We sell rehab equipment through dealers to physio clinics, and they keep asking for a finger machine: a table-top, mains-powered unit for continuous passive motion after hand surgery. The forearm rests on it and the machine slowly bends and straightens the four fingers, left hand or right. I expect 300 a year. Build cost should be about $1,500, or the dealers' margin won't fit. We also plan wrist, elbow and ankle machines, so the drive unit and its housing should be usable for those.

It has to stand on a 400 x 400 mm trolley top. Another trolley is often parked alongside, so nothing may stick out past the top sideways, even while moving; the ends may overhang. One therapist carries it about, so under 11 kg. Supply is 220 V, 50 Hz, 70 VA at most. The drive needs 150 degrees of travel at 0.5 to 3.5 degrees a second, with 2 N m for the fingers, and must carry 1 kg at the fingertips. The forearm support takes 100 N at its middle and adjusts to different arms.

These are sore, stiff hands. The machine must reverse when the patient resists, at a level that the therapist sets between 0.5 and 2 N m. No single finger should ever see more than 50 N, even if the electronics fail. If the power goes, the hand mustn't drop, and we must be able to free it without tools. I want a stop on the machine and another for the patient's free hand. It has to pass IEC 60601-1, so no places that trap a fingertip. Dealers do the servicing, so anything that wears or needs resetting should be reachable with ordinary tools.

The designer's answer:

**What the hand asks of the drive**

I take a finger with bones of 48, 30 and 19 mm. Straight, its tip is 97 mm from the knuckle. With the middle joint at a right angle it is √(48² + 49²) = 69 mm away. The machine must therefore turn the fingertips about the knuckles and also bring them inward.

The load cases are 2 N m for the fingers, 1 kg at the tips and 100 N on the forearm support. Even at 117 mm, the longest reach, 1 kg asks no more than 9.8 × 0.117 = 1.15 N m. Lifting the crank itself adds about 0.6 N m, an estimate. The highest setting therefore needs 2.6 N m. Crank and gears are meant for 4.5 N m, in case an overload clutch sticks; the stress in the teeth is still to be worked out.

**One motor for four fingers**

A motor for each finger would control each force, but it means four reducers, sensors and drivers, which $1,500 won't carry. One crank moves all four fingers.

A plain arm of fixed length loses, because it would be 28 mm wrong at one end of the stroke. Instead the crank, 98 mm between centres, carries a lever that is geared to a fixed sun wheel. The ratio is 22/42 × 16/44 = 0.19, so over 150° the lever folds back 29°. The middle fingertip's swivel then runs from 117 mm to 73 mm from the drive axis. The gears lie inside the crank, and no wire goes to it.

**Holding still without a brake**

A spur or belt drive would need a brake to hold the hand in a power cut. A single-start worm of module 1.5 on a 24 mm pitch diameter has a lead angle of atan(1.5/24) = 3.6°, and locks if friction is over 0.06; greased steel on bronze has about 0.1 at rest. The worm is 42CrMo4, turned and hardened. The throated 30-tooth bronze wheel is bought.

The gearmotor gives 22 rpm, and 22 × 6 / 30 = 4.4°/s covers 3.5. It makes 42 mN m/A through 246:1 and 30:1. At about 21% overall efficiency, each N m at the crank takes 15 mA. The 2.6 N m needs 39 mA over the idle 17 mA, so 56 of the driver's limit of 60 mA.

The output shaft runs in two 6002 bearings 79 mm apart. At worst the little finger alone takes a 4.5 N m overload, at the closed end, where its effective arm is 48 mm: 4.5/0.048 = 94 N, about 147 mm out along the shaft. The front bearing then sees 94 × 231/79 = 275 N, a tenth of its static rating of about 2.8 kN.

**Three guards for a sore finger**

First, the processor reads motor current and reverses at the set torque. Second, the worm wheel is clamped between two friction linings and slips at 2.9 N m. With a mean radius of 13.3 mm and friction of 0.10, that takes 2.9/(2 × 0.10 × 0.0133) = 1.09 kN. Two disc springs give 1.28 kN as drawn, so the nut has room to set it. Third, each fingertip clip sits on two 45° cones, which ride out of their dimples at about 30 N. This is an estimate. They reach 0.37 mm in; at 0.5 mm they would hold to 40 N, and with friction to 55. The cones are also the swivel, and with the power off each clip pulls off by hand.

A cam opens a limit switch 2° beyond each end of travel. A pin in a curved groove stops the crank at 3.5°.

**Chains that give way one finger at a time**

A rigid bar across the fingertips would force a stiff finger along with the others. Four short chains hang from an arched 6 mm bar, 130 × 15.5° = 35 mm apart. The links are moulded in glass-filled nylon, at a 10 mm pitch, on 3 mm pins. A 6 × 1 mm stainless strip under each chain holds every pin on its lower stop with at least 0.3 N m, so nothing flops at a reversal. A finger that resists lifts its clip by about 5 mm at 10 N, and the little finger, on its longer chain, by more. For a left hand the chains are threaded on in reverse.

The links share one small tool, 26 to a machine. Their pin holes are drilled after moulding, so that no weld line crosses an eye.

**Supporting the forearm**

A folded steel tray with a palm dome stands on two toothed drums and a sliding hexagon bar. The slide gives 60 mm and the drums turn in 9° steps. Plain friction joints would rely on how hard the therapist tightens them; the teeth lock by shape.

With the arm flat, 100 N acts 95 mm from the lower drum, which is 9.5 N m. The 10 mm S355 rod sees at most 9,500/98 = 97 MPa. The teeth, at a 10.7 mm mean radius, push apart with 9.5/0.0107 × tan 30° = 0.51 kN. An M8 knob holds that once it is tightened to 0.2 × 0.51 × 8 = 0.8 N m, which a hand can do.

**A base within the trolley, a housing above it**

The base is 330 x 326 mm. A solid 29 mm aluminium plate of that size would weigh 8.4 kg, most of the allowance. A ribbed A356 sand casting with a 6 mm deck does the job, and its pattern is cheap enough for 300 a year. Four turned posts lift the housing, so that the fingers can close beside it.

The housing lies along one side and the forearm along the other. The finger bar reaches 184 mm from the middle and the housing 176 mm, both inside 200.

The shells are moulded in flame-retardant ABS. At 300 a year that tooling would be hard to defend, but three more machines will use it. Drive loads bypass the plastic: gear case, laser-cut steel chassis, posts and base are screwed metal to metal. A mould for the small hand controller would not pay, so its case is printed in PA12.

The gear case and the crank's case are milled from 6061 blocks, and the crank's axle holes are all bored in one setting. What turns on the steel axles is bronze: the idlers, the pinion and the sleeve in the lever's wheel. The lever's window in the crank is 7.6 mm high, too narrow for a fingertip, and a thin acetal shield closes off the gears behind it.

**Mains, stops and leads**

A fused, switched inlet feeds an encapsulated medical 24 V supply, and earth has its own stud. The red stop button's closed contact lies in the motor's 24 V feed. A relay in the same feed drops if the patient's stop key is pressed or the cord is unplugged. P-clips hold mains and signal leads apart and clear of the cam. The lid's leads have spare loops, so it can be laid beside the machine.

**Putting it together and servicing it**

The clutch is built on the output shaft, run in, set, and put into the gear case. The worm is then screwed in past the wheel through its own bearing bore. Gear case, motor, supply and board go on the chassis, the chassis into the lower shell, the lid on top, and the whole onto the base. The forearm support, crank and finger bar follow.

To reset a worn clutch, a pin through a port in the gear case holds the nut. The shell screws are reached from below with a long key.

**Check against the brief**

The model that follows lacks the changes asked for below; the finger clip's post, the chain fork, the gap behind the crank and the stops for link and drums hold up its release.

- Trolley top: met for the machine; base 330 x 326 mm, 184 mm at most to either side. The hand controller and its coiled cord lie beside it in the model, out to 259 mm, and need a holder within 200.
- Mass under 11 kg: met, 9.5 kg.
- 220 V, 70 VA: met; motor and electronics take about 24 × 0.06 + 5 × 1 = 6.4 W.
- Travel 150°: met, −25° to 125°. The first half suits only a tray that is tilted up, and the closed end is not a full fist.
- Speed 0.5 to 3.5°/s: met at the top, 4.4°/s available. The lowest is 11% of that, to be tested with the software.
- 2 N m and 1 kg: not shown. With friction a fifth higher, the 2 N m would take 64 mA, over the limit of 60; the drive must be measured and the limit reset. The 1 kg uses at most 1.15 of the 2 N m, but that is more than the lowest settings allow, so there the machine would reverse under it. How the software allows for that weight must be worked out.
- 100 N on the support: met, 97 MPa in the rod against a yield of 355.
- Reversal at 0.5 to 2 N m: to be tested, once the processor's software is written. It is a torque for the whole hand, and worm friction makes it uncertain by about a fifth.
- 50 N on one finger: missed. Pulled, a clip should leave at about 30 N, and friction could raise that to 30 × 55/40 = 41. Pushed toward the knuckles, it can still bear on its post, and only the clutch limits the force: 2.9/0.048 = 60 N at the little finger. The post must let the clip go too, and its shape for that has to be worked out; post and cones both need a test. Set above 30 × 0.048 = 1.4 N m, the machine may lose the little finger's clip before it reverses; the clip's new shape must settle that too.
- Power cut: the worm holds; freeing by hand is to be tested.
- Two stops: met.
- Left and right hands, different arms: met for both hands, as the chains change places. The support slides 60 mm and tilts in 9° steps; whether the drums' stops leave enough tilt for different arms, and for the first half of the travel, is still to be checked.
- Drive for the sister machines: to be tested. It stands on its own posts and has a keyed shaft, but 2 N m may be too little for an elbow or ankle. Their torques must be worked out first; above 2 N m they need stronger clutch springs, a higher motor limit and a fresh check of the worm wheel and the clutch linings.
- IEC 60601-1: missed while the finger bar's link or the support's drums can be set so that a finger is trapped, as told below, and while the gap between crank and housing narrows from 13 mm at the shell's hollow to 8 at the seam, where the shell's side must be reshaped; the rest is to be tested.
- Servicing: met for resetting the clutch, with keys, a pin and a scale to check the 2.9 N m. Missed for new linings, which mean taking the drive out and apart. Question for the buyer: may dealers swap the whole drive for one that is run in and set?
- $1,500: not costed, which must be done before release. The single motor, bought worm wheel, sand-cast base and printed controller serve it.

Two weak spots remain. The little finger's chain fork may see about 65 MPa when friction holds its clip to 41 N, above the nylon's fatigue strength, so it must be made stronger and then needs a life test. The link that sets the finger bar has no stop, and turned too far it can bring the chains against the support. Fingers could be trapped there, and the support's drums, which have no stops either, can bring it into the chains' path in the same way. Link and drums both need stops, at angles to be worked out together.

design.py (build123d, millimetres) builds the pieces and their assembly, and ends with product, the parts list, where each made piece names the folder of its shop programs. Its other words: bodies: what moves as one, the first standing still; joins: how the copies of a body hold; joints: a tree, each at 0 in the pose drawn; after: joints that move first; holds_by: the pair that keeps a setting, or hand, or load; stops: copies that meet at the end of a range; couples: gears, screws, belts and cables; followers: pushed along until they touch; springs: their two ends; cables: drawn only; order: each copy with the way it comes from, and how far; show: about six seconds of the product at work; beside: lies by the product; planet: wheels on a carrier; carries: the load of its use; yearly: how many are made in a year; spec: the ratings, loads, sizes and flows of such a product; turn: leaves its place by turning; drives: what moves each axis; tools: tool points with their payload. Part 1 of 4:

FILE: design.py
"""Finger CPM machine: a worm-driven, geared crank carries four finger chains on a spiral round a palm dome."""
import functools
import math

from build123d import *


# ---- Shop standards
PITCH = {2: 0.4, 3: 0.5, 4: 0.7, 5: 0.8, 6: 1, 8: 1.25}  # ISO 261, coarse
CLEAR = {3: 3.4, 4: 4.5, 5: 5.5, 6: 6.6, 8: 9}  # ISO 273, medium
SINK = 2.24  # ISO 10642 head, in diameters
LEAD_IN, PLAY, GRIP = 0.4, 0.05, 0.02  # chamfer; running clearance and knurled press fit, both on the shaft
DOWEL_TIGHT, DOWEL_FREE = 3.98, 4.1  # reamed for ISO 2338 4 m6
BEARING_6002, BEARING_6001 = (15, 32, 9, 20.4), (12, 28, 8, 17.1)  # bore, outside, width, inner ring
BEARING_GRIP, BEARING_FLOAT = 0.01, 0.2  # journals m5; end float of each pair
THIN, THICK = 2, 3  # sheet

# ---- Base
FOOT_D, FOOT_H = 20, 15
FOOT_SEAT, FOOT_TAP = 7, 12
FEET = [(x, y) for x in (-146, 146) for y in (-144, 144)]
BASE_L, BASE_W, BASE_H, BASE_R, BASE_EDGE = 330, 326, 29, 20, 2
BASE_TOP = FOOT_H + BASE_H
LABELS, LABEL_DEPTH, LABEL_R = [(-121, 80, 24, 64), (0, 0, 45, 78)], 0.8, 2  # x, y, length, width
DECK, RIM, RIB, RIB_DEPTH, FOOT_PAD, CAST_DRAFT, CAST_R, CAST_STOCK = 6, 6, 4, 9.5, 8, 1.5, 2.5, 3  # hollow underside
RIM_DRAFT = 1
BOSS_D, SPOT_D, SPOT_H = 22, 16, 12.5  # screw bosses and their spot faces, from the top
POST_X, POST_Y, POST_D = (-90, 75), (37, 107), 20
POSTS = [(x, y) for x in POST_X for y in POST_Y]
SPIGOT_D, SPIGOT_H, SPIGOT_PLAY, POST_TAP, POST_STUD = 14, 3, 0.6, 18, 10
THREAD_RELIEF = (6.3, 2)  # diameter, width

# ---- Housing; x and z as in the machine, y from its own middle
HOUSING_Y, HALF_W, FLOOR_Z = 88, 88, 146
AXIS_X, AXIS_Z = 82, 218
NOSE_X, NOSE_Z, KINK_X, REAR_X = -162, 176, -7, 132  # the seam: nose corner, bend, rear wall
NOSE_BOW, NOSE_LEAN, CHIN, NOSE_R, FLOOR_R, REAR_LEAN, HEEL, HEEL_Z = 24, 12, 21, 4, 4.5, 7, 6, 161
BROW_Z, BROW_LEAN, BROW_R = 202, 45, 12  # where the nose rolls over into the crown
SIDE_DRAFT, SEAM_GAP = math.tan(math.radians(1.5)), 0.5
CROWN_EDGE, PANEL_BEVEL = 76, 8
# x, crown z, half width of the raised panel, then depths under the crown: panel foot, crown edge, (y of) groove, shoulder
CROWN_ROWS = [(-195, 202, 48, 3.5, 6, 78, 19.5, 27),
              (-160, 214.5, 48, 3.5, 6, 78, 19.5, 27),
              (-120, 229, 49, 3.5, 6, 78.5, 19, 27),
              (-80, 243.5, 51, 3.5, 6, 79.5, 18, 27),
              (-40, 257, 54, 3.5, 6, 81.5, 16.5, 27),
              (-5, 268, 57, 3.5, 5, 83.5, 14.5, 26),
              (25, 277, 59, 3.5, 4.5, 84.5, 13.5, 26),
              (45, 282, 60, 3, 4, 84.5, 12.5, 25),
              (62, 284.5, 60, 0.5, 1.5, 84.5, 10, 24)]
TAIL_Z, TAIL_RADII = 214, [70.5, 71.5, 72.5, 72.5, 72, 71, 70]  # the round back, every 15 degrees
SCOOP_X, SCOOP_Z, SCOOP_R, SCOOP_DEPTH, SCOOP_BEVEL = -68, 182, 16, 3, 8
WALL, LIP_H, LIP_IN, LIP_PLAY = 3, 2, 1.7, 0.15
NECK_HOLE, POST_HOLE, KEY_HOLE = 47, 15, 11
VENTS, VENT_L, VENT_W = [(-144, y) for y in range(-42, 43, 6)], 18, 3  # in the floor, for the buzzer and the motor's heat
TOWERS = [(x, side * y, z) for x, y, z in ((-140, 58, 196), (38, 68, 240)) for side in (-1, 1)]
TOWER_D, TOWER_BORE, TOWER_DRAFT, SCREW_BOSS_D, PILOT_D = 13, 9, 1.5, 8.5, 3.1
SCREEN_L, SCREEN_W, GLASS, MODULE_L, MODULE_W, MODULE_H = 64, 106, 1.4, 57, 97, 8  # 4 inch module under its cover glass
SCREEN = Pos(20, 0, 271.8) * Rot(0, -16, 0)
STOP_X, STOP_Y, STOP_SLOPE, STOP_HOLE, STOP_TRAVEL = -127, 37, 20, 16.2, 3  # 16 mm panel device
INLET_Y, INLET_Z, INLET_W, INLET_H, INLET_SCREWS = 34, 178, 47, 28, 58  # IEC 60320 C14 module
JACK_Y, JACK_Z, JACK_D = 56, 205, 12  # GX12 socket for the hand controller

# ---- Chassis and electrics
CHASSIS_Z, CHASSIS_X, CHASSIS_Y, CHASSIS_R, TOWER_NOTCH = 153, (-132, 108), (25, 163), 8, 12
CHASSIS_TOP = CHASSIS_Z + THICK
CLINCH_HOLE, CLINCH_M5_HOLE, STANDOFF_D, STANDOFF_L = 10.5, 6.4, 4.2, 16  # the pins under the board stay 4 above the post's stud
BOARD_AT, BOARD_L, BOARD_W, BOARD_T, BOARD_INSET, BOARD_R = (-90, 125), 76, 68, 1.6, 4, 3
BOARD_HOLES = [(i * (BOARD_L / 2 - BOARD_INSET), j * (BOARD_W / 2 - BOARD_INSET)) for i in (-1, 1) for j in (-1, 1)]
# plug: x, y on the board, JST series and number of poles; none fits another's socket
PLUGS = {"supply": (31, -16, "VH", 2), "motor": (-22, -28, "XH", 2), "stop": (20, -28, "XH", 3), "limits": (-6, -28, "XH", 5),
         "sensor": (2, 28, "PH", 4), "hand": (20, 28, "PH", 5), "screen": (-20, 28, "XH", 4)}
PLUG_SERIES = {"VH": (3.96, 11), "XH": (2.5, 7), "PH": (2, 6)}  # pitch, height
SUPPLY_AT, SUPPLY_L, SUPPLY_W, SUPPLY_H, SUPPLY_FOOT, TERMINAL = (6, 122), 91, 39.5, 28.5, 3, (10, 20, 15)  # encapsulated, its terminals covered
SUPPLY_HOLES = [(side * 40.5, -side * 15) for side in (-1, 1)]
STANDOFFS = [(BOARD_AT[0] + x, BOARD_AT[1] + y) for x, y in BOARD_HOLES]
BOARD_Z = CHASSIS_Z + STANDOFF_L
EARTH_AT = (68, 150)
P_CLIP_W, P_CLIP_WALL, P_CLIP_TAB, HARNESS_D, LEADS_D = 9.5, 1.2, 4.5, 8, 6  # cable clips and the bundles that they take
HARNESS_AT, RISER_AT, MAINS_AT, LID_LEADS_AT = (-22, 96), (82, 228), (68, 122), (-58, 38)  # on the chassis; the riser's is y, z on the gear case

# ---- Worm drive; z runs along the output shaft from the housing's side toward the crank
WORM_MODULE, WHEEL_TEETH, WORM_PD, WORM_L, WORM_BACKLASH = 1.5, 30, 24, 22, 0.15
WORM_LEAD = math.pi * WORM_MODULE
LEAD_ANGLE = math.degrees(math.atan(WORM_MODULE / WORM_PD))
WORM_DROP = (WORM_MODULE * WHEEL_TEETH + WORM_PD) / 2
WORM_Y, WHEEL_W, WHEEL_BORE, WHEEL_D = 68, 12, 18, 49
CLUTCH_D, LINING_T, PLATE_T, CLUTCH_FLAT, CLUTCH_THREAD, THREAD_END, PORT_Z = 35, 1.5, 2.8, 7.7, 17, -44, -52  # the slip clutch; M17 x 1
DISC_SPRING, CLUTCH_NUT = (18.3, 35.5, 1.25, 1.75), (28, 8.7)  # bore, outside, thickness, fitted height; outside, height
WORM_SEATS, WORM_TAIL, WORM_NECK_D, WORM_FILLET, FLAT_R, FLAT_L = (-28, 19.8), -46, 16, 1, 4, 12  # along the worm, from the mesh
CASE_W, CASE_FRONT, CASE_BACK, CASE_TOP, CASE_R = 56, -46, -96, 38, 12
CASE_FOOT = CHASSIS_TOP - AXIS_Z
WHEEL_ROOM_D, WHEEL_ROOM_Z, RELIEF_D = 50, -80, 24
CASE_SCREWS = [(x, z) for x in (-18, 18) for z in (-53, -88)]
CASE_DOWELS, DOWEL_DEPTH = [(0, -53), (0, -88)], 8
CASE_TAPS = {"neck": 8, "retainer": 9, "foot": 10.5, "switch": 6.5, "spacer": 7, "clip": 6}  # depths
RETAINER_SCREWS, RETAINER_L, RETAINER_W = 18, 46, 36
NECK_D, NECK_BORE, NECK_END, FLANGE_D, FLANGE_T, FLANGE_PCD, COLLAR_BORE, COLLAR_PCD, COLLAR_TAP = 46, 29, 0.5, 68, 6, 60, 26, 39, 7
FRONT_BEARING_Z, SHOULDER_D, SHAFT_END_D, SHAFT_TAIL, CAM_Z = -10, 19, 14, -113, -96.5
HUB_SEAT_D, SHAFT_TAP, KEY_Z = 14.8, 11, 27.6
CRANK_KEY = (4, 12, 2.5)  # DIN 6885: width, length, depth in the shaft
CAM_T, CAM_R, LOBE_R, STOP_PIN_R, GROOVE_W, GROOVE_DEPTH = 8, 19.7, 22.5, 17, 5, 4
RAMP, RAMP_TOP, OVERRUN = 16, 7, 3.5  # degrees: the ramp's length; its top and the hard stop, past the end of the range
SWITCH_ANGLES, SWITCH_R, SWITCH_HOLES, SWITCH_T, PLUNGER_TIP, PLUNGER_R, PLUNGER_L, PLUNGER_TRAVEL = (60, 120), 32, 9.5, 6.4, -11.7, 1, 6.5, 3.4  # size V4
SPACERS, SPACER_L, SENSOR_SIZE, SENSOR_SCREWS, SENSOR_GAP = [(-23, -15), (23, -15)], 25, (40, 22, 8), [(-15, 0), (15, 0)], 1.5
MARKER_D, MARKER_STUD, MARKER_TAP = 10, 5.5, 7  # the sensor's magnet, on an M5 stud
MOTOR_X, GEARHEAD_D, GEARHEAD_L, MOTOR_D, MOTOR_L, MOTOR_PCD, MOTOR_TAP, MOTOR_PILOT, PILOT_H = 4, 32, 50, 26, 45, 26, 6, 20, 3
MOTOR_SHAFT_D, MOTOR_SHAFT_L, MOTOR_FLAT_R = 6, 21, 2.5
BRACKET_W, BRACKET_TOP, BRACKET_FOOT, BRACKET_SCREWS = 48, 20, 29, [(20, -17.5), (20, 17.5)]
COUPLING_D, COUPLING_L, COUPLING_HUB, COUPLING_PLAY = 25, 28, 9, 0.5  # each shaft ends short of the sliding disc

# ---- Crank
CRANK_RANGE, LINK_RANGE = (-25, 125), (-165, 118)  # on the hard stop, with its link as drawn, the finger bar stays over 25 from the support, wherever the slide stands
COLLAR_D, COLLAR_FACE, COLLAR_EDGE = 56, 7.5, 1.2
CRANK_L, CRANK_R, CRANK_BACK, CRANK_FACE = 98, 25, 8, 44
COVER_Z, CRANK_FLOOR, LEDGE_Z, HUB_TOP, HUB_R, HUB_L, CRANK_WALL = 40, 13, 21, 35, 18, 46, 2.1
MODULE, SUN, IDLER, WHEEL, PINION, LEVER_WHEEL, SHIFT, BACKLASH = 1, 22, 18, 42, 16, 44, 0.5, 0.08  # the shift, in modules, goes from the lever's wheel to the pinion
IDLER_X = [MODULE * (SUN + IDLER) / 2, MODULE * (SUN + 3 * IDLER) / 2]
PINION_X = IDLER_X[1] + MODULE * (IDLER + WHEEL) / 2
GEAR_Z, GEAR_W, UPPER_Z, UPPER_W, END_PLAY = 13.3, 7.4, 22, 9.4, 0.2  # the two planes of gears
SHIELD_T, SHIELD_PLAY, WHEEL_HUB_D = 1, 0.15, 38  # it shuts the gears off from the lever's window
SETTING_R, SETTING_PIN, SETTING_HOLE = 16, 3, 4  # a pin through the lever's wheel into the case holds the gears within half a tooth while the crank goes on
AXLE_D, AXLE_HEAD, AXLE_PILOT, SUN_HUB, SUN_HOLE, SEAT_D, SLEEVE_D = 8, (10, 1), 1.5, 18, 26, 12, 14
CROSS_PIN_Z, AXLE_TAP = 28, 7
LEVER_L, LEVER_W, LEVER_T, LEVER_Z, LEVER_ANGLE, LEVER_SWING = 58, 27, 7, 32.7, 77, (70, 110)
WINDOW_Z, COVER_SCREW_HEAD = LEVER_Z - 0.3, 6.3  # the window is under 8 wide and takes no fingertip (IEC 60601-1); head to ISO 7046
LEVER_SCREWS, PIVOT_H = [(13, -6.5), (13, 6.5)], 2
EYE_R, LINK_T, LINK_L, LINK_HEAD_R, LINK_ANGLE = 14.5, 7, 37, 8.5, 52
BAR_BOSS_R, BAR_BOSS_H, TANG, TANG_L, TANG_TAP = 7.5, 7, 5.6, 13.7, 9  # the bar's ground tang is pressed into the link and screwed from behind

# ---- Finger bar and chains
BAR, BAR_TILT, ARCH_Y, ARCH_R, ARCH_FROM, ARCH_TO, KNEE_R = 6, 18, 112, 130, 26.5, 33, 10
BAR_START = LEVER_Z + LEVER_T + LINK_T
CHAIN_LINKS, CHAIN_SPREAD = (6, 6, 6, 8), 15.5  # index to little finger of a right hand (threaded on in reverse for a left); degrees apart on the arch
CHAIN_PITCH, CHAIN_W, CHAIN_RIDGE, CHAIN_UP, CHAIN_DOWN, DROOP = 10, 11, 7.3, 5.4, 5.8, 4.5  # from the pins: the ridges, and the notches above and below
FLEX = 3  # degrees at each pin, against the spring, from the lower stop to the upper one
KNUCKLE_R, PIN_D, PIN_L, PIN_BOSS = 4.4, 3, 12, (3, 0.7)
TONGUE, LUG_W, CHAIN_PLAY, MOULD_DRAFT, SLIDE_DRAFT, EYE_D = 6, 8.5, 0.2, 0.75, 0.5, PIN_D + PLAY
# A spring strip under each chain holds all its pins on the lower stops with 0.3 N m. A finger that resists bending lifts its clip from 4 N on, by 5 mm at 10 N
STRIP_W, STRIP_T, STRIP_PLAY, STRIP_FREE = 6, 1, 0.1, 2  # free: degrees a pin that it is bent further than it sits
STRIP_Y = STRIP_T / 2 - CHAIN_RIDGE
STRIP_ENDS, STRIP_MOUTHS, STRIP_FLOAT = (13, 16.5), (6, 11), 1  # from the first and the last pin: its tips, and where its groove closes to a slot
CLAMP_BACK, CLAMP_L, CLAMP_EAR, CLAMP_EDGE, SQUARE_HOLE = 9, 19, 9, 1.5, 6.25
EAR_HOLE, EAR_HOLE_AT = (1.5, 1.5), (-14.5, 6.3)  # diameter, depth
CLAMP_NUT, NUT_PLAY, CLAMP_SCREW_L = (4, 7, 3.2), 0.1, 6  # ISO 4032 M4, in a pocket between the bar and the clamp's back wall
LOBE = Pos(15.2, -6.4) * Rot(0, 0, 36)  # the centre of its lower round, where the clip swivels
LOBE_L, LOBE_W, LOBE_T = 21, 11, 9.2
CLIP_W, CRADLE_R, BAND, CLIP_TOP, CLIP_POST, CLIP_LIP = 12.7, 6.5, 2.2, 17.8, (10.5, 13.5, 10.5), 9.5  # post: from, to, top
CLIP_FLOOR, CLIP_WINDOWS, SADDLE, FINGER_R, FINGER_Y = -5.5, (6.5, 14.6), (-3, -14), 9, -19  # windows: the top of each; saddle: its corner at the fingertip
CHEEK_EYE, SADDLE_GROOVE = (1.5, 0.8), (3, 0.5)  # diameter, depth
# A 45 degree cone on each springy cheek of the clip snaps into a dimple of the lobe. The clip turns on them with the fingertip, and at about 30 N, when it is pulled, they ride out; pushed toward the knuckles, it can still bear on its post
CHEEK_W, CONE_D, CONE_H, CLIP_PLAY, SHED = 4.5, 3.1, 0.52, 0.15, 25  # shed: the slope on which the freed lobe slides off past the fingertip
SWIVEL_RANGE, TAPE_SLOT = (-101, 30), (6.5, -7.8, 9, 1.2)  # the bandage's slot: x, y, length, height

# ---- Forearm support
SLIDE_RANGE, ARM_RANGE, TRAY_RANGE = (-37.3, 23), (-35, 57.5), (-63, 45)
ARM_Y, SOCKET_X, SOCKET_Z, SOCKET_RISE, SOCKET_D, SOCKET_L = -110, -107.5, 56.3, 3, 37, 93
MOUTH_D, MOUTH_L, LOCK_AT, LOCK_ANGLE = 20, 8, 14, 52
SOCKET_SCREWS, SOCKET_TAP, LOCK_STUD = {-64: 20, -26: 25}, 10, 15  # x and length
STOP_GROOVE = (5.5, 3.2)  # under the bar, for the tip of the longer screw: width, depth
HEX, HEX_PLAY, SLIDE_FROM, SLIDE_TO, STEM_AT, DRUM_UP = 13, 0.2, -29, 146, 139, 24.5
DRUM_D, DRUM_W, DRUM_GAP, DRUM_EDGE, ROD_D, ARM_L, ARM_ANGLE = 32, 13, 0.3, 1.2, 10, 95, 144
DRUM_TEETH, RING_D, TOOTH_TOP, RING_RELIEF, DRUM_BORE, DRUM_LIFT = 40, (17, 25.6), 0.5, (2, 1.1), 8.2, 1.5  # relief: width, depth
ROD_SEAT_D, WELD_SEAT = 10.2, 2.5
KNOB_D, KNOB_HUB, KNOB_H, KNOB_LOBES = 35, (15, 13), 24, 5
TRAY_Z, TRAY_HEEL, TRAY_STEP, TRAY_WIDE, TRAY_NARROW, TONGUE_X, TONGUE_W, DOME_X = 184, -105, (-2, 8), 52, 39, 103, 22, 124
EARS, EAR_L, EAR_H, EAR_ANGLE, EAR_R = [(-54, TRAY_WIDE), (38, TRAY_NARROW)], 58, 23, 45, 5
STRAP_SLOT, STRAP_AT = (49, 5), 12
DOME_D, DOME_H, DOME_SKIRT = 32, 14, 1.5
DOME_TAP = 9
SEAT_SIZE, SEAT_T, TRAY_STUDS = (64, 54), 5, [(x, y) for x in (-24, 24) for y in (-19, 19)]

# ---- Hand controller
HAND_AT, HAND_L, HAND_W, HAND_H, HAND_R, HAND_WALL = (50, 191), 120, 44, 15, 8, 2
HAND_SCREWS, KEYPAD, KEYPAD_X, CORD_D = [(x, y) for x in (-50, 50) for y in (-14, 14)], (62, 34), 22, 3.5
HAND_BOW, HAND_BACK, GROMMET_D, CORD_Z = 4, 4, 6, 8.5
COIL_AT, COIL_R, COIL_TURNS = (176, 224), 33, 4  # its cord is 1.1 m long


def polar(r, degrees):
    return r * math.cos(math.radians(degrees)), r * math.sin(math.radians(degrees))


def tan(degrees):
    return math.tan(math.radians(degrees))


def circle_of(diameter, count, start=0):
    return [polar(diameter / 2, start + 360 * k / count) for k in range(count)]


def facing(at, way):
    """A place whose z points along way."""
    return Plane(at, z_dir=way).location


def stepped(start, *lands, inside=False, square=None):
    """(diameter, z) along a shaft or a through bore, from lands (diameter, end z), with lead-ins at its ends and shoulders, but for the one at z = square."""
    out, away = [], 1 if inside else -1
    for k, (d, end) in enumerate(lands):
        for z, way, beside in ((start, 1, k - 1), (end, -1, k + 1)):
            proud = not 0 <= beside < len(lands) or away * (lands[beside][0] - d) > 4 * LEAD_IN
            out += [(d + 2 * away * LEAD_IN, z), (d, z + way * LEAD_IN)][::way] if proud and z != square else [(d, z)]
        start = end
    return out


def half_section(outer, bore=None):
    bore = bore or [(0, outer[0][1]), (0, outer[-1][1])]
    return Face(Wire.make_polygon([(d / 2, 0, z) for d, z in outer + bore[::-1]]))


def stadium(start, end, radius):
    """Round at both ends, with its centres on x."""
    with BuildSketch() as sketch, Locations(((start + end) / 2, 0)):
        SlotCenterToCenter(end - start, 2 * radius)
    return sketch.sketch


def tapped(d, depth):
    """A blind thread; its drill goes three pitches deeper."""
    Hole(d / 2, depth)
    Hole((d - PITCH[d]) / 2, depth + 3 * PITCH[d])


def seat(d, depth):
    """A fitting bore with its lead-in."""
    Cylinder(d / 2, depth, align=DOWN, mode=Mode.SUBTRACT)
    Cone(d / 2, d / 2 + LEAD_IN, LEAD_IN, align=DOWN, mode=Mode.SUBTRACT)


def countersunk(d, depth, head=None):
    head = head or SINK * d
    Cylinder(CLEAR[d] / 2, depth, align=DOWN, mode=Mode.SUBTRACT)
    Cone(CLEAR[d] / 2, head / 2, (head - CLEAR[d]) / 2, align=DOWN, mode=Mode.SUBTRACT)


def gear_outline(teeth, module, backlash, shift=0, tip=None):
    """20 degree involute teeth, the first on +x."""
    pitch, pressure = module * teeth / 2, math.radians(20)
    base, root, tip = pitch * math.cos(pressure), pitch + (shift - 1.25) * module, tip or pitch + (shift + 1) * module
    low = max(base, root + module / 4)

    def flank(r, tooth, side):
        a = math.acos(min(base / r, 1))
        half = ((math.pi / 2 + 2 * shift * math.tan(pressure)) * module - backlash) / (2 * pitch) + math.tan(pressure) - pressure - math.tan(a) + a
        return polar(r, 360 * tooth / teeth + side * math.degrees(half))

    edges = []
    for k in range(teeth):
        edges += [Edge.make_line(flank(root, k, -1), flank(low, k, -1)), Edge.make_three_point_arc(*(flank(r, k, -1) for r in (low, (low + tip) / 2, tip))),
                  Edge.make_three_point_arc(*(flank(tip, k, side) for side in (-1, 0, 1))),
                  Edge.make_three_point_arc(*(flank(r, k, 1) for r in (tip, (low + tip) / 2, low))), Edge.make_line(flank(low, k, 1), flank(root, k, 1)),
                  Edge.make_three_point_arc(flank(root, k, 1), flank(root, k + 0.5, 0), flank(root, k + 1, -1))]
    return Face(Wire(edges))


UP, DOWN = (Align.CENTER, Align.CENTER, Align.MIN), (Align.CENTER, Align.CENTER, Align.MAX)
FLIP = Rot(180, 0, 0)

# ---- Where the assemblies stand
HOUSING = Pos(0, HOUSING_Y, 0)
DRIVE = Pos(AXIS_X, 0, AXIS_Z) * Rot(90, 0, 0)
WORM = Plane((AXIS_X, WORM_Y, AXIS_Z - WORM_DROP), (0, 0, 1), (1, 0, 0)).location
MOTOR = WORM * Pos(0, 0, MOTOR_X - AXIS_X)
COUPLING = WORM * Pos(0, 0, WORM_TAIL - COUPLING_PLAY + COUPLING_HUB - COUPLING_L / 2)
BRACKET = Pos(MOTOR_X, WORM_Y, CHASSIS_TOP)
STOP = Pos(STOP_X, STOP_Y, CROWN_ROWS[2][1] + (STOP_X - CROWN_ROWS[2][0]) * tan(STOP_SLOPE)) * Rot(0, -STOP_SLOPE, 0)
INLET, JACK = (Pos(REAR_X + (z - AXIS_Z) * tan(REAR_LEAN), y, z) * Rot(0, 90 + REAR_LEAN, 0) for y, z in ((INLET_Y, INLET_Z), (JACK_Y, JACK_Z)))
CAM_ANGLE = 270 + sum(CRANK_RANGE) / 2
SWITCHES = [Pos(*polar(SWITCH_R, a), CASE_BACK) * Rot(0, 0, a + 90) * FLIP for a in SWITCH_ANGLES]
SENSOR = Pos(0, 0, CASE_BACK - SPACER_L)
SUPPLY = Pos(*SUPPLY_AT, CHASSIS_TOP)
HARNESS_CLIPS = [Pos(*HARNESS_AT, CHASSIS_TOP) * Rot(0, 0, -90), Plane((AXIS_X - CASE_W / 2, *RISER_AT), (0, 1, 0), (-1, 0, 0)).location]
LEAD_CLIPS = [Pos(*place, CHASSIS_TOP) * Rot(0, 0, 90) for place in (MAINS_AT, LID_LEADS_AT)]
P_CLIP_SCREWS = [place * Pos(d / 2 + P_CLIP_TAB, 0) for places, d in ((LEAD_CLIPS, LEADS_D), (HARNESS_CLIPS, HARNESS_D)) for place in places]  # the last is on the gear case
LEVER = DRIVE * Pos(CRANK_L, 0, LEVER_Z) * Rot(0, 0, LEVER_ANGLE)
LINK = LEVER * Pos(LEVER_L, 0, LEVER_T) * Rot(0, 0, LINK_ANGLE - LEVER_ANGLE)
BAR_HOLE = Pos(LINK_L, 0) * Rot(0, 0, -LINK_ANGLE - BAR_TILT)
FINGER_BAR = LINK * BAR_HOLE * Pos(0, 0, -LEVER_Z - LEVER_T) * Rot(0, -90, 0)
ARCH_DROP = (ARCH_R + KNEE_R) * math.cos(math.radians(ARCH_FROM)) - KNEE_R
ARCH = FINGER_BAR * Pos(ARCH_Y, -ARCH_DROP)
CLAMPS = [ARCH * Rot(0, 0, (1.5 - k) * CHAIN_SPREAD) * Pos(0, ARCH_R) * Rot(0, -90, 0) * Pos(CLAMP_BACK, 0) for k in range(4)]
CHAINS = [[clamp * Rot(0, 0, -DROOP)] for clamp in CLAMPS]
for chain, count in zip(CHAINS, CHAIN_LINKS):
    for _ in range(count):
        chain.append(chain[-1] * Pos(CHAIN_PITCH, 0) * Rot(0, 0, -DROOP))
SOCKET = Pos(SOCKET_X, ARM_Y, SOCKET_Z) * Rot(0, 90 - SOCKET_RISE, 0) * Rot(0, 0, 90)
LOCK = Pos(0, 0, LOCK_AT) * Rot(0, 0, LOCK_ANGLE) * Rot(-90, 0, 0)
STEM_SEAT = Pos(0, HEX / 2, STEM_AT) * Rot(SOCKET_RISE - 90, 0, 0)
LOWER_DRUM = Pos((SOCKET * STEM_SEAT).position + Vector(0, (DRUM_GAP + DRUM_W) / 2, DRUM_UP)) * Rot(90, 0, 0)
UPPER_DRUM = LOWER_DRUM * Pos(*polar(ARM_L, ARM_ANGLE))
TRAY = Pos(UPPER_DRUM.position.X, ARM_Y, TRAY_Z - THIN)
HAND = Pos(*HAND_AT, 0)
SOCKET_HOLES = [(x, ARM_Y) for x in SOCKET_SCREWS]


# ---- Base and posts
def cast_pocket(outline, top):
    """Drafted from the rim, its corners rounded."""
    return Solid.extrude_taper(Pos(0, 0, -CAST_STOCK) * outline.fillet_2d(CAST_R + 1.5, outline.vertices()), (0, 0, CAST_STOCK + top), CAST_DRAFT)


def base_casting():
    """The ribbed casting, with stock on its top and on its rim."""
    with BuildSketch() as hollow:
        Rectangle(BASE_L - 2 * RIM, BASE_W - 2 * RIM)
        with Locations(*[(x + math.copysign(FOOT_PAD, x), y + math.copysign(FOOT_PAD, y)) for x, y in FEET]):
            Rectangle(4 * FOOT_PAD, 4 * FOOT_PAD, mode=Mode.SUBTRACT)
    with BuildSketch() as cells:
        add(hollow.sketch)
        with Locations(*[(x, 0) for x in POST_X]):
            Rectangle(RIB, BASE_W, mode=Mode.SUBTRACT)
        with Locations(*[(0, y) for y in (ARM_Y, -POST_Y[0], *POST_Y)]):
            Rectangle(BASE_L, RIB, mode=Mode.SUBTRACT)
        with Locations(*POSTS, *SOCKET_HOLES):
            Circle(BOSS_D / 2, mode=Mode.SUBTRACT)
    with BuildPart() as part:
        with BuildSketch(Plane.XY.offset(BASE_H + CAST_STOCK).reverse()):
            RectangleRounded(BASE_L, BASE_W, BASE_R)
        extrude(amount=BASE_H + 2 * CAST_STOCK, taper=RIM_DRAFT)
        for cell in cells.sketch.faces():
            pocket = cast_pocket(cell, BASE_H - DECK)
            add(pocket.fillet(CAST_R, pocket.faces().sort_by(Axis.Z)[-1].edges()), mode=Mode.SUBTRACT)
        add(cast_pocket(hollow.sketch.face(), BASE_H - DECK - RIB_DEPTH), mode=Mode.SUBTRACT)
    return part.part


def make_base():
    with BuildPart() as part:
        add(base_casting())
        Box(BASE_L + 1, BASE_W + 1, BASE_H, align=UP, mode=Mode.INTERSECT)
        fillet(part.faces().sort_by(Axis.Z)[-1].edges(), BASE_EDGE)
        with BuildSketch(Plane.XY.offset(BASE_H)):
            for x, y, length, width in LABELS:
                with Locations((x, y)):
                    RectangleRounded(length, width, LABEL_R)
        extrude(amount=-LABEL_DEPTH, mode=Mode.SUBTRACT)
        for places, size in ((POSTS, 8), (SOCKET_HOLES, 5)):
            with Locations(*places):
                Hole(CLEAR[size] / 2, BASE_H)
                Hole(SPOT_D / 2, BASE_H - SPOT_H)
        with Locations(*[(x, y, BASE_H) for x, y in POSTS]):
            seat(SPIGOT_D, SPIGOT_H + 0.5)
        with Locations(*FEET):
            tapped(5, FOOT_TAP)
    return part.part


POST_L = FLOOR_Z - BASE_TOP
POST_OUTER = stepped(-SPIGOT_H, (SPIGOT_D - SPIGOT_PLAY, 0), (POST_D, POST_L), (SPIGOT_D, CHASSIS_Z - BASE_TOP), (8, CHASSIS_Z - BASE_TOP + POST_STUD))


def make_post():
    with BuildPart() as part:
        revolve(half_section(POST_OUTER), Axis.Z)
        with BuildSketch(Plane.XY.offset(CHASSIS_Z - BASE_TOP)):
            Circle(SPIGOT_D / 2)
            Circle(THREAD_RELIEF[0] / 2, mode=Mode.SUBTRACT)
        extrude(amount=THREAD_RELIEF[1], mode=Mode.SUBTRACT)
        with Locations((0, 0, -SPIGOT_H)):
            tapped(8, POST_TAP)
    return part.part


# ---- Housing shells
def seam_z(x):
    return NOSE_Z + (AXIS_Z - NOSE_Z) * min(max((x - NOSE_X) / (KINK_X - NOSE_X), 0), 1)


def blended(half, plane, wall=0):
    """A closed outline from the corners (u, v, blend) of its right half, drawn in by wall, each corner blended."""
    points = half + [(-u, v, blend) for u, v, blend in half[::-1]]
    inner = []
    for a, b, c in zip(points[-1:] + points, points, points[1:] + points[:1]):
        n, m = (Vector(p[1] - q[1], q[0] - p[0]).normalized() for p, q in ((a, b), (b, c)))
        inner.append(Vector(*b[:2]) + (n + m) * (wall / (1 + n.dot(m))))
    corners = []
    for a, b, c, (_, _, blend) in zip(inner[-1:] + inner, inner, inner[1:] + inner[:1], points):
        start, end = (b + (p - b) * min(blend / (p - b).length, 0.46) for p in (a, c))
        corners.append([plane.from_local_coords(p) for p in (start, b, end)])
    edges = []
    for (start, corner, end), following in zip(corners, corners[1:] + corners[:1]):
        if start != end:
            edges.append(Edge.make_bezier(start, corner, end))
        edges.append(Edge.make_line(end, following[0]))
    return Wire(edges)


def plan_at(z):
    return Plane((0, 0, z), (0, 1, 0), (0, 0, -1))


def nose_bow(x):
    return [(HALF_W / 4, x - NOSE_BOW, 20), (HALF_W * 3 / 4, x - NOSE_BOW / 2, 20)]


def tub_outline(z, wall=0, on_seam=False):
    """The lower shell in plan at height z, or the seam itself."""
    nose = NOSE_X + CHIN * max(NOSE_Z - z, 0) / (NOSE_Z - FLOOR_Z) * (not on_seam)
    rear = REAR_X + ((z - AXIS_Z) * tan(REAR_LEAN) - HEEL * max(HEEL_Z - z, 0) / (HEEL_Z - FLOOR_Z)) * (not on_seam)
    side = [HALF_W + SIDE_DRAFT * (z - seam_z(x)) * (not on_seam) for x in (nose, KINK_X)]
    _, _, panel, _, edge, groove_y, groove, shoulder = CROWN_ROWS[-1]
    tail = [(side[1], rear - shoulder, 4), (side[1] - HALF_W + groove_y, rear - groove, 4), (side[1] - HALF_W + CROWN_EDGE, rear - edge, 5), (panel + PANEL_BEVEL, rear, 2)]
    return blended([*nose_bow(nose + wall / 5), (side[0], nose + wall / 5, 4), (side[1], KINK_X, 10), *tail], plan_at(z), wall)


def under_seam(lift=0, lip=None):
    """All that lies under the seam; with lip, also the step that stands lip inside the skin."""
    def below(rise):
        corners = [(-300, 0), (300, 0), (300, AXIS_Z + rise), (KINK_X, AXIS_Z + rise), (NOSE_X, NOSE_Z + rise), (-300, NOSE_Z + rise)]
        return Solid.extrude(Face(Wire.make_polygon([(x, -200, z) for x, z in corners])), (0, 400, 0))

    room = below(lift)
    return room + (Solid.extrude(Face(tub_outline(FLOOR_Z, lip, True)), (0, 0, 100)) & below(lift + LIP_H)) if lip else room


def neck_hole():
    return Solid.make_cylinder(NECK_HOLE / 2, 120, Plane((AXIS_X, 10 - HALF_W, AXIS_Z), z_dir=(0, -1, 0)))


def scoops(wall):
    """The shallow hollows low on both sides."""
    faces = []
    for depth, grow in ((SCOOP_DEPTH + wall, wall / 3), (wall - 2, wall / 3 + SCOOP_BEVEL)):
        plane = Plane((0, depth - HALF_W, AXIS_Z), (1, 0, 0), (0, -1, -SIDE_DRAFT))
        with BuildSketch(plane) as outline, Locations((SCOOP_X + 150, SCOOP_Z - AXIS_Z - 50)):
            RectangleRounded(300 + 2 * grow, 100 + 2 * grow, SCOOP_R + grow)
        faces.append(outline.sketch.wire())
    near = Solid.make_loft(faces, ruled=True)
    return [near, near.mirror(Plane.XZ)]


@functools.cache
def tub(wall):
    """The lower shell's outside, or with wall the room in it."""
    body = Solid.make_loft([tub_outline(z, wall) for z in (FLOOR_Z + wall, HEEL_Z, NOSE_Z, AXIS_Z + 12 + wall)], ruled=True)
    body = body.fillet(FLOOR_R - wall, body.faces().sort_by(Axis.Z)[0].edges())
    return body.cut(*scoops(wall)).solid()


def drafted(d, height, tip, draft=TOWER_DRAFT):
    """A pin or boss d across at its tip, and it widens over height, downward if that is negative."""
    return Solid.make_cone(d / 2, d / 2 + abs(height) * tan(draft), abs(height), Plane(tip, z_dir=(0, 0, height)))


def tub_bosses():
    return [drafted(TOWER_D, FLOOR_Z + 1 - at[2], at) for at in TOWERS] + [drafted(POST_D, FLOOR_Z + 1 - CHASSIS_Z, (x, y - HOUSING_Y, CHASSIS_Z)) for x, y in POSTS]


def tub_holes():
    """The towers, which take a long L-key from under the housing; the holes that reach the gear case's screws; the vents; the holes for the posts."""
    holes = [drafted(TOWER_BORE, FLOOR_Z - z, (x, y, z - WALL)) + drafted(4.6, -WALL - 1, (x, y, z)) for x, y, z in TOWERS]
    holes += [drafted(KEY_HOLE, -WALL - 1, (AXIS_X + x, -z - HOUSING_Y, FLOOR_Z + WALL)) for x, z in CASE_SCREWS]
    return holes + vents() + [drafted(POST_HOLE, FLOOR_Z - 1 - CHASSIS_Z, (x, y - HOUSING_Y, CHASSIS_Z)) for x, y in POSTS]


def vents():
    with BuildPart() as part:
        with BuildSketch(Plane.XY.offset(FLOOR_Z + WALL)), Locations(*VENTS):
            SlotOverall(VENT_L, VENT_W)
        extrude(amount=-WALL - 1, taper=-TOWER_DRAFT)
    return part.part.solids()


def rear_openings():
    """For the inlet, its screws and the socket; they run level through the leaning rear wall."""
    inlet, jack = (Plane.YZ.shift_origin((0, *tuple((place * Pos(0, 0, -WALL / 2)).position)[1:])).offset(REAR_X - 12) for place in (INLET, JACK))
    with BuildPart() as part:
        with BuildSketch(inlet):
            RectangleRounded(INLET_W + 0.4, INLET_H + 0.6, 2)
            with GridLocations(INLET_SCREWS, 0, 2, 1):
                Circle(1.8)
        with BuildSketch(jack):
            Circle(JACK_D / 2 + 0.3)
        extrude(amount=60)
    return part.part


def make_lower_shell():
    with BuildPart() as part:
        add(tub(0))
        add(tub(WALL), mode=Mode.SUBTRACT)
        add(under_seam(0, LIP_IN), mode=Mode.INTERSECT)
        add(tub_bosses())
        add([*tub_holes(), neck_hole(), rear_openings()], mode=Mode.SUBTRACT)
    return part.part


def crown_section(plane, top, foot, panel, rise, edge, groove_y, groove, shoulder, wall):
    def side(v):
        p = plane.from_local_coords((0, v))
        return HALF_W - SIDE_DRAFT * (p.Z - seam_z(p.X)), v

    half = [(*side(foot), 0), (*side(top - shoulder), 4), (groove_y, top - groove, 4), (CROWN_EDGE, top - edge, 5), (panel + PANEL_BEVEL, top - rise, 3), (panel, top, 3)]
    return blended(half, plane, wall)


def behind_nose(wall):
    """All that lies behind the bowed nose and its round brow."""
    brow, plans = BROW_Z - wall / 2, []
    for z in (FLOOR_Z, brow, 300):
        bow = nose_bow(NOSE_X + (min(z, brow) - NOSE_Z) * tan(NOSE_LEAN) + max(z - brow, 0) * tan(BROW_LEAN))
        plans.append(blended([*bow, (HALF_W * 5 / 4, bow[1][1] + NOSE_BOW, 0), (HALF_W * 5 / 4, 200, 0)], plan_at(z), wall))
    room = (Solid.make_loft(plans, ruled=True) & Solid.make_box(600, 2 * HALF_W + 10, 400, Plane((-300, -HALF_W - 5, 0)))).solid()
    return room.fillet(BROW_R - wall, [e for e in room.edges() for box in [e.bounding_box()] if box.max.X < 0 and box.size.Z < PLAY and abs(box.max.Z - brow) < PLAY])


@functools.cache
def crown(wall):
    """The upper shell's outside, or with wall the room in it; both reach under the seam."""
    front = Solid.make_loft([crown_section(Plane.YZ.offset(x), top, NOSE_Z - 14 - 2 * wall, *rest, wall) for x, top, *rest in CROWN_ROWS])
    front = (front & behind_nose(wall)).solid()
    if not wall:
        def on_nose(face):
            return face.bounding_box().max.X < NOSE_X + 30 and face.normal_at().X < -0.4

        rim = [e for f in front.faces() if on_nose(f) for e in f.edges()]
        front = front.fillet(NOSE_R, [e for e in rim if sum(e.is_same(other) for other in rim) == 1 and e.bounding_box().max.Z > NOSE_Z - 4])
    planes = [Plane((CROWN_ROWS[-1][0], 0, TAIL_Z), (0, 1, 0), (polar(1, 15 * k)[0], 0, -polar(1, 15 * k)[1])) for k in range(len(TAIL_RADII))]
    tail = Solid.make_loft([crown_section(plane, r, 1 - wall, *CROWN_ROWS[-1][2:], wall) for plane, r in zip(planes, TAIL_RADII)])
    return (front + tail).solid()


def screen_prism(length, width, z, height, spread):
    """From a rectangle z above the glass, straight up or down by height, growing by spread at the front and by its draft elsewhere."""
    wires = []
    for rise, grow, front in ((0, 0, 0), (height, abs(height) * tan(3), spread)):
        with BuildSketch(Plane(Pos(0, 0, rise) * SCREEN * Pos(-front / 2, 0, z))) as outline:
            RectangleRounded(length + 2 * grow + front, width + 2 * grow, 1.5 + grow)
        wires.append(outline.sketch.wire())
    return Solid.make_loft(wires, ruled=True)


def screen_opening():
    return screen_prism(SCREEN_L + 1, SCREEN_W + 0.6, -GLASS, 10, 3) + screen_prism(MODULE_L + 2, MODULE_W + 0.6, -GLASS - WALL - 1, 6, 0)


def crown_height(x, y):
    return crown(0).find_intersection_points(Axis((x, y, 400), (0, 0, -1)))[0][0].Z


@functools.cache
def crown_room():
    """The room in the upper shell, with the screen's frame and the screw bosses."""
    frame = screen_prism(SCREEN_L + 1 + 2 * WALL, SCREEN_W + 2 * WALL - 0.6, -GLASS - WALL + 0.4, 12, 2)
    bosses = [drafted(SCREW_BOSS_D, 45, at, 0.5) - drafted(PILOT_D, at[2] - end - 1, (*at[:2], end), 0.25) for at in TOWERS for end in [crown_height(*at[:2]) - WALL - 2]]
    return crown(WALL).cut(frame, *bosses).solid()


def upper_moulding():
    with BuildPart() as part:
        add(crown(0))
        for room in (crown_room(), under_seam(SEAM_GAP, LIP_IN - LIP_PLAY) - [drafted(SCREW_BOSS_D + 2, 45, at) for at in TOWERS if at[2] < seam_z(at[0])], screen_opening(), neck_hole()):
            add(room, mode=Mode.SUBTRACT)
    return part.part


def make_upper_shell():
    with BuildPart() as part:
        add(upper_moulding())
        with Locations(STOP):
            Hole(STOP_HOLE / 2, 2 * WALL)
    return part.part


# ---- Chassis
def case_to_chassis(x, z):
    return AXIS_X + x, -z


BRACKET_HOLES = [(MOTOR_X + x, WORM_Y + y) for x, y in BRACKET_SCREWS]
SUPPLY_SCREWS = [(SUPPLY_AT[0] + x, SUPPLY_AT[1] + y) for x, y in SUPPLY_HOLES]
CHASSIS_TAPS = SUPPLY_SCREWS + [tuple(place.position)[:2] for place in P_CLIP_SCREWS[:-1]]  # M3


def chassis_outline():
    with BuildSketch() as sketch:
        with Locations((sum(CHASSIS_X) / 2, sum(CHASSIS_Y) / 2)):
            RectangleRounded(CHASSIS_X[1] - CHASSIS_X[0], CHASSIS_Y[1] - CHASSIS_Y[0], CHASSIS_R)
        with Locations(*[(x, y + HOUSING_Y) for x, y, _ in TOWERS]):
            Circle(TOWER_NOTCH, mode=Mode.SUBTRACT)
        for places, d in ((POSTS, CLINCH_HOLE), ([case_to_chassis(*p) for p in CASE_SCREWS], CLEAR[5])):
            with Locations(*places):
                Circle(d / 2, mode=Mode.SUBTRACT)
    return sketch.sketch


def make_chassis():
    with BuildPart() as part:
        extrude(chassis_outline(), THICK)
        for places, d in ((STANDOFFS, STANDOFF_D), (BRACKET_HOLES, CLINCH_M5_HOLE), ([EARTH_AT], 4), (CHASSIS_TAPS, 3), ([case_to_chassis(*p) for p in CASE_DOWELS], DOWEL_FREE)):
            with Locations(*places):
                Hole(d / 2)
    return part.part


MOTOR_UP, MOTOR_PILOT_HOLE = AXIS_Z - WORM_DROP - CHASSIS_TOP, MOTOR_PILOT + 0.3


def motor_cutout():
    """The hole for the pilot; the screws' slots open into it."""
    with BuildSketch() as sketch:
        Circle(MOTOR_PILOT_HOLE / 2)
        for angle in (45, 135):
            SlotCenterToCenter(MOTOR_PCD, CLEAR[3], rotation=angle)
    return sketch.sketch


def make_motor_bracket():
    with BuildPart() as part:
        with BuildSketch(Plane.XZ) as side:
            Polygon((0, 0), (BRACKET_FOOT, 0), (BRACKET_FOOT, THICK), (THICK, THICK), (THICK, MOTOR_UP + BRACKET_TOP), (0, MOTOR_UP + BRACKET_TOP), align=None)
            for corner, r in (((0, 0), 2 * THICK), ((THICK, THICK), THICK)):
                fillet(side.vertices().sort_by_distance(corner)[0], r)
        extrude(amount=BRACKET_W / 2, both=True)
        fillet(part.edges().filter_by(Axis.X).group_by(Axis.Z)[-1], CHASSIS_R)
        extrude(Plane.YZ * Pos(0, MOTOR_UP) * motor_cutout(), THICK, mode=Mode.SUBTRACT)
        with Locations(*BRACKET_SCREWS):
            Hole(CLEAR[5] / 2, THICK)
    return part.part


def make_control_board():
    with BuildPart() as part:
        with BuildSketch():
            RectangleRounded(BOARD_L, BOARD_W, BOARD_R)
            with Locations(*BOARD_HOLES):
                Circle(1.6, mode=Mode.SUBTRACT)
        extrude(amount=BOARD_T)
    return part.part


# ---- Worm drive
FLANGE_HOLES, COLLAR_HOLES = circle_of(FLANGE_PCD, 4, 45), circle_of(COLLAR_PCD, 3, 90)
SWITCH_SCREWS = [place * Pos(side * SWITCH_HOLES / 2, 0) for place in SWITCHES for side in (-1, 1)]
RETAINER_HOLES = [facing((end * CASE_W / 2, -WORM_DROP, side * RETAINER_SCREWS - WORM_Y), (end, 0, 0)) for end in (-1, 1) for side in (-1, 1)]
RISER_HOLE = DRIVE.inverse() * P_CLIP_SCREWS[-1]
PORT = facing((0, CASE_TOP, PORT_Z), (0, 1, 0))  # a pin in it holds the clutch nut, which is then set by turning the crank
HALF_RANGE = (CRANK_RANGE[1] - CRANK_RANGE[0]) / 2


def case_outline():
    with BuildSketch() as sketch:
        with Locations((0, (CASE_TOP + CASE_FOOT) / 2)):
            Rectangle(CASE_W, CASE_TOP - CASE_FOOT)
        fillet(sketch.vertices().group_by(Axis.Y)[-1], CASE_R)
    return sketch.sketch


def stop_groove():
    """Its ends are the hard stops, beyond the limit switches."""
    half = HALF_RANGE + OVERRUN - math.degrees((GROOVE_W - DOWEL_TIGHT) / 2 / STOP_PIN_R)
    with BuildSketch() as sketch:
        SlotArc(Edge.make_three_point_arc(*(polar(STOP_PIN_R, 270 + a) for a in (-half, 0, half))), GROOVE_W)
    return sketch.sketch


def make_gear_case():
    with BuildPart() as part:
        extrude(Pos(0, 0, CASE_BACK) * case_outline(), CASE_FRONT - CASE_BACK)
        with Locations((0, 0, CASE_FRONT)):
            seat(WHEEL_ROOM_D, CASE_FRONT - WHEEL_ROOM_Z)
            Hole(RELIEF_D / 2)
            with Locations(*FLANGE_HOLES):
                tapped(4, CASE_TAPS["neck"])
        with Locations((0, 0, WHEEL_ROOM_Z)):
            seat(BEARING_6002[1], BEARING_6002[2] + BEARING_FLOAT)
        with Locations(*[facing((end * CASE_W / 2, -WORM_DROP, -WORM_Y), (end, 0, 0)) for end in (-1, 1)]):
            seat(BEARING_6001[1], CASE_W)
        with Locations(*RETAINER_HOLES):
            tapped(4, CASE_TAPS["retainer"])
        with Locations(RISER_HOLE):
            tapped(3, CASE_TAPS["clip"])
        with Locations(PORT):
            Hole(2.5, CASE_TOP)
        with Locations(*[facing((x, CASE_FOOT, z), (0, -1, 0)) for x, z in CASE_SCREWS]):
            tapped(5, CASE_TAPS["foot"])
        with Locations(*[facing((x, CASE_FOOT, z), (0, -1, 0)) for x, z in CASE_DOWELS]):
            Hole(DOWEL_TIGHT / 2, DOWEL_DEPTH)
        extrude(Pos(0, 0, CASE_BACK) * stop_groove(), GROOVE_DEPTH, (0, 0, 1), mode=Mode.SUBTRACT)
        with Locations(*SWITCH_SCREWS):
            tapped(2, CASE_TAPS["switch"])
        with Locations(*[(x, y, CASE_BACK) for x, y in SPACERS]):
            tapped(3, CASE_TAPS["spacer"])
    return part.part


def make_bearing_retainer():
    with BuildPart() as part:
        with BuildSketch():
            RectangleRounded(RETAINER_W, RETAINER_L, CHASSIS_R)
            Circle(RELIEF_D / 2 - 1, mode=Mode.SUBTRACT)
            with GridLocations(0, 2 * RETAINER_SCREWS, 1, 2):
                Circle(CLEAR[4] / 2, mode=Mode.SUBTRACT)
        extrude(amount=THICK)
    return part.part


WORM_JOURNAL, SHAFT_JOURNAL = BEARING_6001[0] + BEARING_GRIP, BEARING_6002[0] + BEARING_GRIP

WORM_OUTER = stepped(WORM_TAIL, (BEARING_6001[0] - PLAY, WORM_SEATS[0] - 0.5), (WORM_JOURNAL, WORM_SEATS[0] + BEARING_6001[2]), (WORM_NECK_D, -WORM_L / 2),
                     (WORM_PD + 2 * WORM_MODULE, WORM_L / 2), (WORM_NECK_D, WORM_SEATS[1]), (WORM_JOURNAL, WORM_SEATS[1] + BEARING_6001[2]))
WORM_ROOT_D = WORM_PD - 2.5 * WORM_MODULE
WORM_ROOT_W = WORM_LEAD / 2 + WORM_BACKLASH - 2.5 * WORM_MODULE * tan(20)


def make_worm():
    depth = 2.5 * WORM_MODULE
    section = [(WORM_ROOT_D / 2 + r, 0, side * (WORM_ROOT_W / 2 + r * tan(20))) for r, side in ((0, -1), (depth, -1), (depth, 1), (0, 1))]
    groove = Solid.sweep(Face(Wire.make_polygon(section)), Edge.make_helix(WORM_LEAD, WORM_LEAD, WORM_PD / 2), is_frenet=True)
    blank = half_section(WORM_OUTER)
    blank = blank.fillet_2d(WORM_FILLET, [blank.vertices().sort_by_distance((WORM_NECK_D / 2, 0, side * WORM_L / 2))[0] for side in (-1, 1)])
    with BuildPart() as part:
        revolve(Rot(0, 0, 100) * blank, Axis.Z)
        for turn in range(-3, 4):
            add(Pos(0, 0, (turn - 0.5) * WORM_LEAD) * groove, mode=Mode.SUBTRACT)
        with Locations((FLAT_R + 5, 0, WORM_TAIL)):
            Box(10, 20, FLAT_L, align=UP, mode=Mode.SUBTRACT)
    return part.part


def make_worm_wheel():
    """Its throat wraps the worm. It has no key: disc springs clamp it between two linings, so that it slips under an overload."""
    sections = []
    for z in (-WHEEL_W / 2, 0, WHEEL_W / 2):
        throat = math.hypot(WORM_PD / 2, z) - WORM_PD / 2
        twist = math.degrees(z * tan(LEAD_ANGLE) / (WORM_MODULE * WHEEL_TEETH / 2))
        sections.append(Pos(0, 0, z) * Rot(0, 0, twist) * gear_outline(WHEEL_TEETH, WORM_MODULE, WORM_BACKLASH, throat / WORM_MODULE, WHEEL_D / 2 if z else None))
    with BuildPart() as part:
        loft(sections)
        for end in (Pos(0, 0, WHEEL_W / 2), FLIP * Pos(0, 0, WHEEL_W / 2)):
            with Locations(end):
                seat(WHEEL_BORE, WHEEL_W)
    return part.part


def make_pressure_plate():
    """Its flat turns it with the shaft."""
    with BuildSketch() as hole:
        Circle(WHEEL_BORE / 2 + 0.15)
        split(bisect_by=Plane.YZ.offset(CLUTCH_FLAT + 0.15), keep=Keep.BOTTOM)
    with BuildPart() as part:
        with BuildSketch():
            Circle(CLUTCH_D / 2)
            add(hole.sketch, mode=Mode.SUBTRACT)
        extrude(amount=PLATE_T)
    return part.part


SHAFT_NOSE, FLANGE_Z, PLATE_Z = HUB_TOP - 0.3, -WORM_Y - WHEEL_W / 2 - LINING_T, -WORM_Y + WHEEL_W / 2 + LINING_T
SPRINGS_Z = PLATE_Z + PLATE_T + DISC_SPRING[3]  # where their rims meet
THREAD_START, FLAT_START = PLATE_Z + PLATE_T + 0.5, PLATE_Z - 1
SHAFT_OUTER = stepped(SHAFT_TAIL, (SHAFT_END_D - PLAY, CAM_Z), (SHAFT_JOURNAL, WHEEL_ROOM_Z), (SHOULDER_D, WHEEL_ROOM_Z + 1.5), (CLUTCH_D, FLANGE_Z), (WHEEL_BORE - PLAY, THREAD_START),
                      (CLUTCH_THREAD, THREAD_END), (SHAFT_JOURNAL, 0), (HUB_SEAT_D, LEDGE_Z), (SEAT_D - 0.03, SHAFT_NOSE), square=LEDGE_Z)
KEYWAY = Plane((SEAT_D / 2 - CRANK_KEY[2], 0, KEY_Z), (0, 0, 1), (1, 0, 0)).location
HUB_KEYWAY = SEAT_D / 2 + CRANK_KEY[0] - CRANK_KEY[2] + 0.3
CAM_PIN_Z = CAM_Z - CAM_T / 2


def key_outline(width, length, depth):
    return stadium((width - length) / 2, (length - width) / 2, width / 2)


def make_output_shaft():
    with BuildPart() as part:
        revolve(half_section(SHAFT_OUTER), Axis.Z)
        extrude(KEYWAY * key_outline(*CRANK_KEY), CRANK_KEY[0], mode=Mode.SUBTRACT)
        with Locations((CLUTCH_FLAT + 5, 0, FLAT_START)):
            Box(10, 20, THREAD_END - FLAT_START, align=UP, mode=Mode.SUBTRACT)
        with Locations(facing((0, 0, CAM_PIN_Z), (1, 0, 0))):
            Hole(DOWEL_FREE / 2)
        with Locations((0, 0, SHAFT_NOSE)):
            tapped(5, SHAFT_TAP)
        with Locations(Pos(0, 0, SHAFT_TAIL) * FLIP):
            tapped(5, MARKER_TAP)
    return part.part


SPACER_OUTER = stepped(THREAD_END, (SHOULDER_D, FRONT_BEARING_Z))
SPACER_BORE = [(BEARING_6002[0] + 0.25, z) for z in (THREAD_END, FRONT_BEARING_Z)]
NECK_OUTER = stepped(CASE_FRONT - SPIGOT_H, (WHEEL_ROOM_D - PLAY, CASE_FRONT), (FLANGE_D, CASE_FRONT + FLANGE_T), (NECK_D, NECK_END))
NECK_INNER = stepped(CASE_FRONT - SPIGOT_H, (NECK_BORE, FRONT_BEARING_Z), (BEARING_6002[1], NECK_END), inside=True)
COLLAR_OUTER = stepped(FRONT_BEARING_Z + BEARING_6002[2], (BEARING_6002[1] - PLAY, NECK_END), (COLLAR_D, COLLAR_FACE))[:-2] + [(COLLAR_D, COLLAR_FACE - COLLAR_EDGE), (COLLAR_D - 2 * COLLAR_EDGE, COLLAR_FACE)]
COLLAR_INNER = stepped(FRONT_BEARING_Z + BEARING_6002[2], (COLLAR_BORE, NECK_END), (SUN_HUB, COLLAR_FACE), inside=True)


def make_shaft_spacer():
    with BuildPart() as part:
        revolve(half_section(SPACER_OUTER, SPACER_BORE), Axis.Z)
    return part.part


def make_bearing_neck():
    with BuildPart() as part:
        revolve(half_section(NECK_OUTER, NECK_INNER), Axis.Z)
        with Locations(*[(x, y, CASE_FRONT) for x, y in FLANGE_HOLES]):
            Hole(CLEAR[4] / 2, FLANGE_T)
        with Locations(*[(x, y, NECK_END) for x, y in COLLAR_HOLES]):
            tapped(3, COLLAR_TAP)
    return part.part


def make_collar():
    with BuildPart() as part:
        revolve(half_section(COLLAR_OUTER, COLLAR_INNER), Axis.Z)
        with Locations(*[(x, y, COLLAR_FACE) for x, y in COLLAR_HOLES]):
            countersunk(3, COLLAR_FACE)
    return part.part


def cam_outline():
    """The lobe lies about +x; each ramp opens its switch 2 degrees past one end of the crank's range."""
    half = 180 - (SWITCH_ANGLES[1] - 90) - HALF_RANGE - RAMP_TOP
    with BuildSketch() as sketch:
        with BuildLine():
            lobe = ThreePointArc(*(polar(LOBE_R, a) for a in (-half, 0, half)))
            rest = ThreePointArc(*(polar(CAM_R, a) for a in (half + RAMP, 180, -half - RAMP)))
            Line(lobe @ 1, rest @ 0)
            Line(rest @ 1, lobe @ 0)
        make_face()
    return sketch.sketch


CAM_PIN = Rot(0, 0, -CAM_ANGLE) * facing((0, 0, -CAM_T / 2), (1, 0, 0))


def make_limit_cam():
    with BuildPart() as part:
        extrude(cam_outline(), CAM_T, (0, 0, -1))
        seat(SHAFT_END_D, CAM_T)
        with Locations(Pos(STOP_PIN_R, 0), CAM_PIN):
            Hole(DOWEL_TIGHT / 2)
    return part.part


def make_sensor_plate():
    with BuildPart() as part:
        with BuildSketch():
            with Locations((0, -5)):
                RectangleRounded(CASE_W + 2, 34, 5)
            Circle(MARKER_D / 2 + 2, mode=Mode.SUBTRACT)
            with Locations(*SPACERS, *SENSOR_SCREWS):
                Circle(CLEAR[3] / 2, mode=Mode.SUBTRACT)
        extrude(amount=-THIN)
    return part.part


# ---- Crank
AXLES = [IDLER_X[1], PINION_X, CRANK_L]
COVER_SCREWS = [IDLER_X[1], CRANK_L]
SETTING_AT = Pos(CRANK_L, 0) * Rot(0, 0, LEVER_ANGLE) * Pos(0, -SETTING_R)
UPPER_TOP = UPPER_Z + UPPER_W


def crank_outline():
    return stadium(0, CRANK_L, CRANK_R)


def crank_pocket(half_width):
    """The room for the two wheels, and a channel of that half width back to the shaft."""
    return stadium(0, PINION_X, half_width) + stadium(PINION_X, CRANK_L, CRANK_R - CRANK_WALL)


def lever_window():
    low, high = LEVER_SWING
    corners = [Vector(*polar(LEVER_W / 2, a + side * 90)) + Vector(*polar(reach, a)) for a, side, reach in ((low, -1, 0), (low, -1, 48), (high, 1, 48), (high, 1, 0))]
    return Pos(CRANK_L, 0) * Face(Wire.make_polygon(corners))
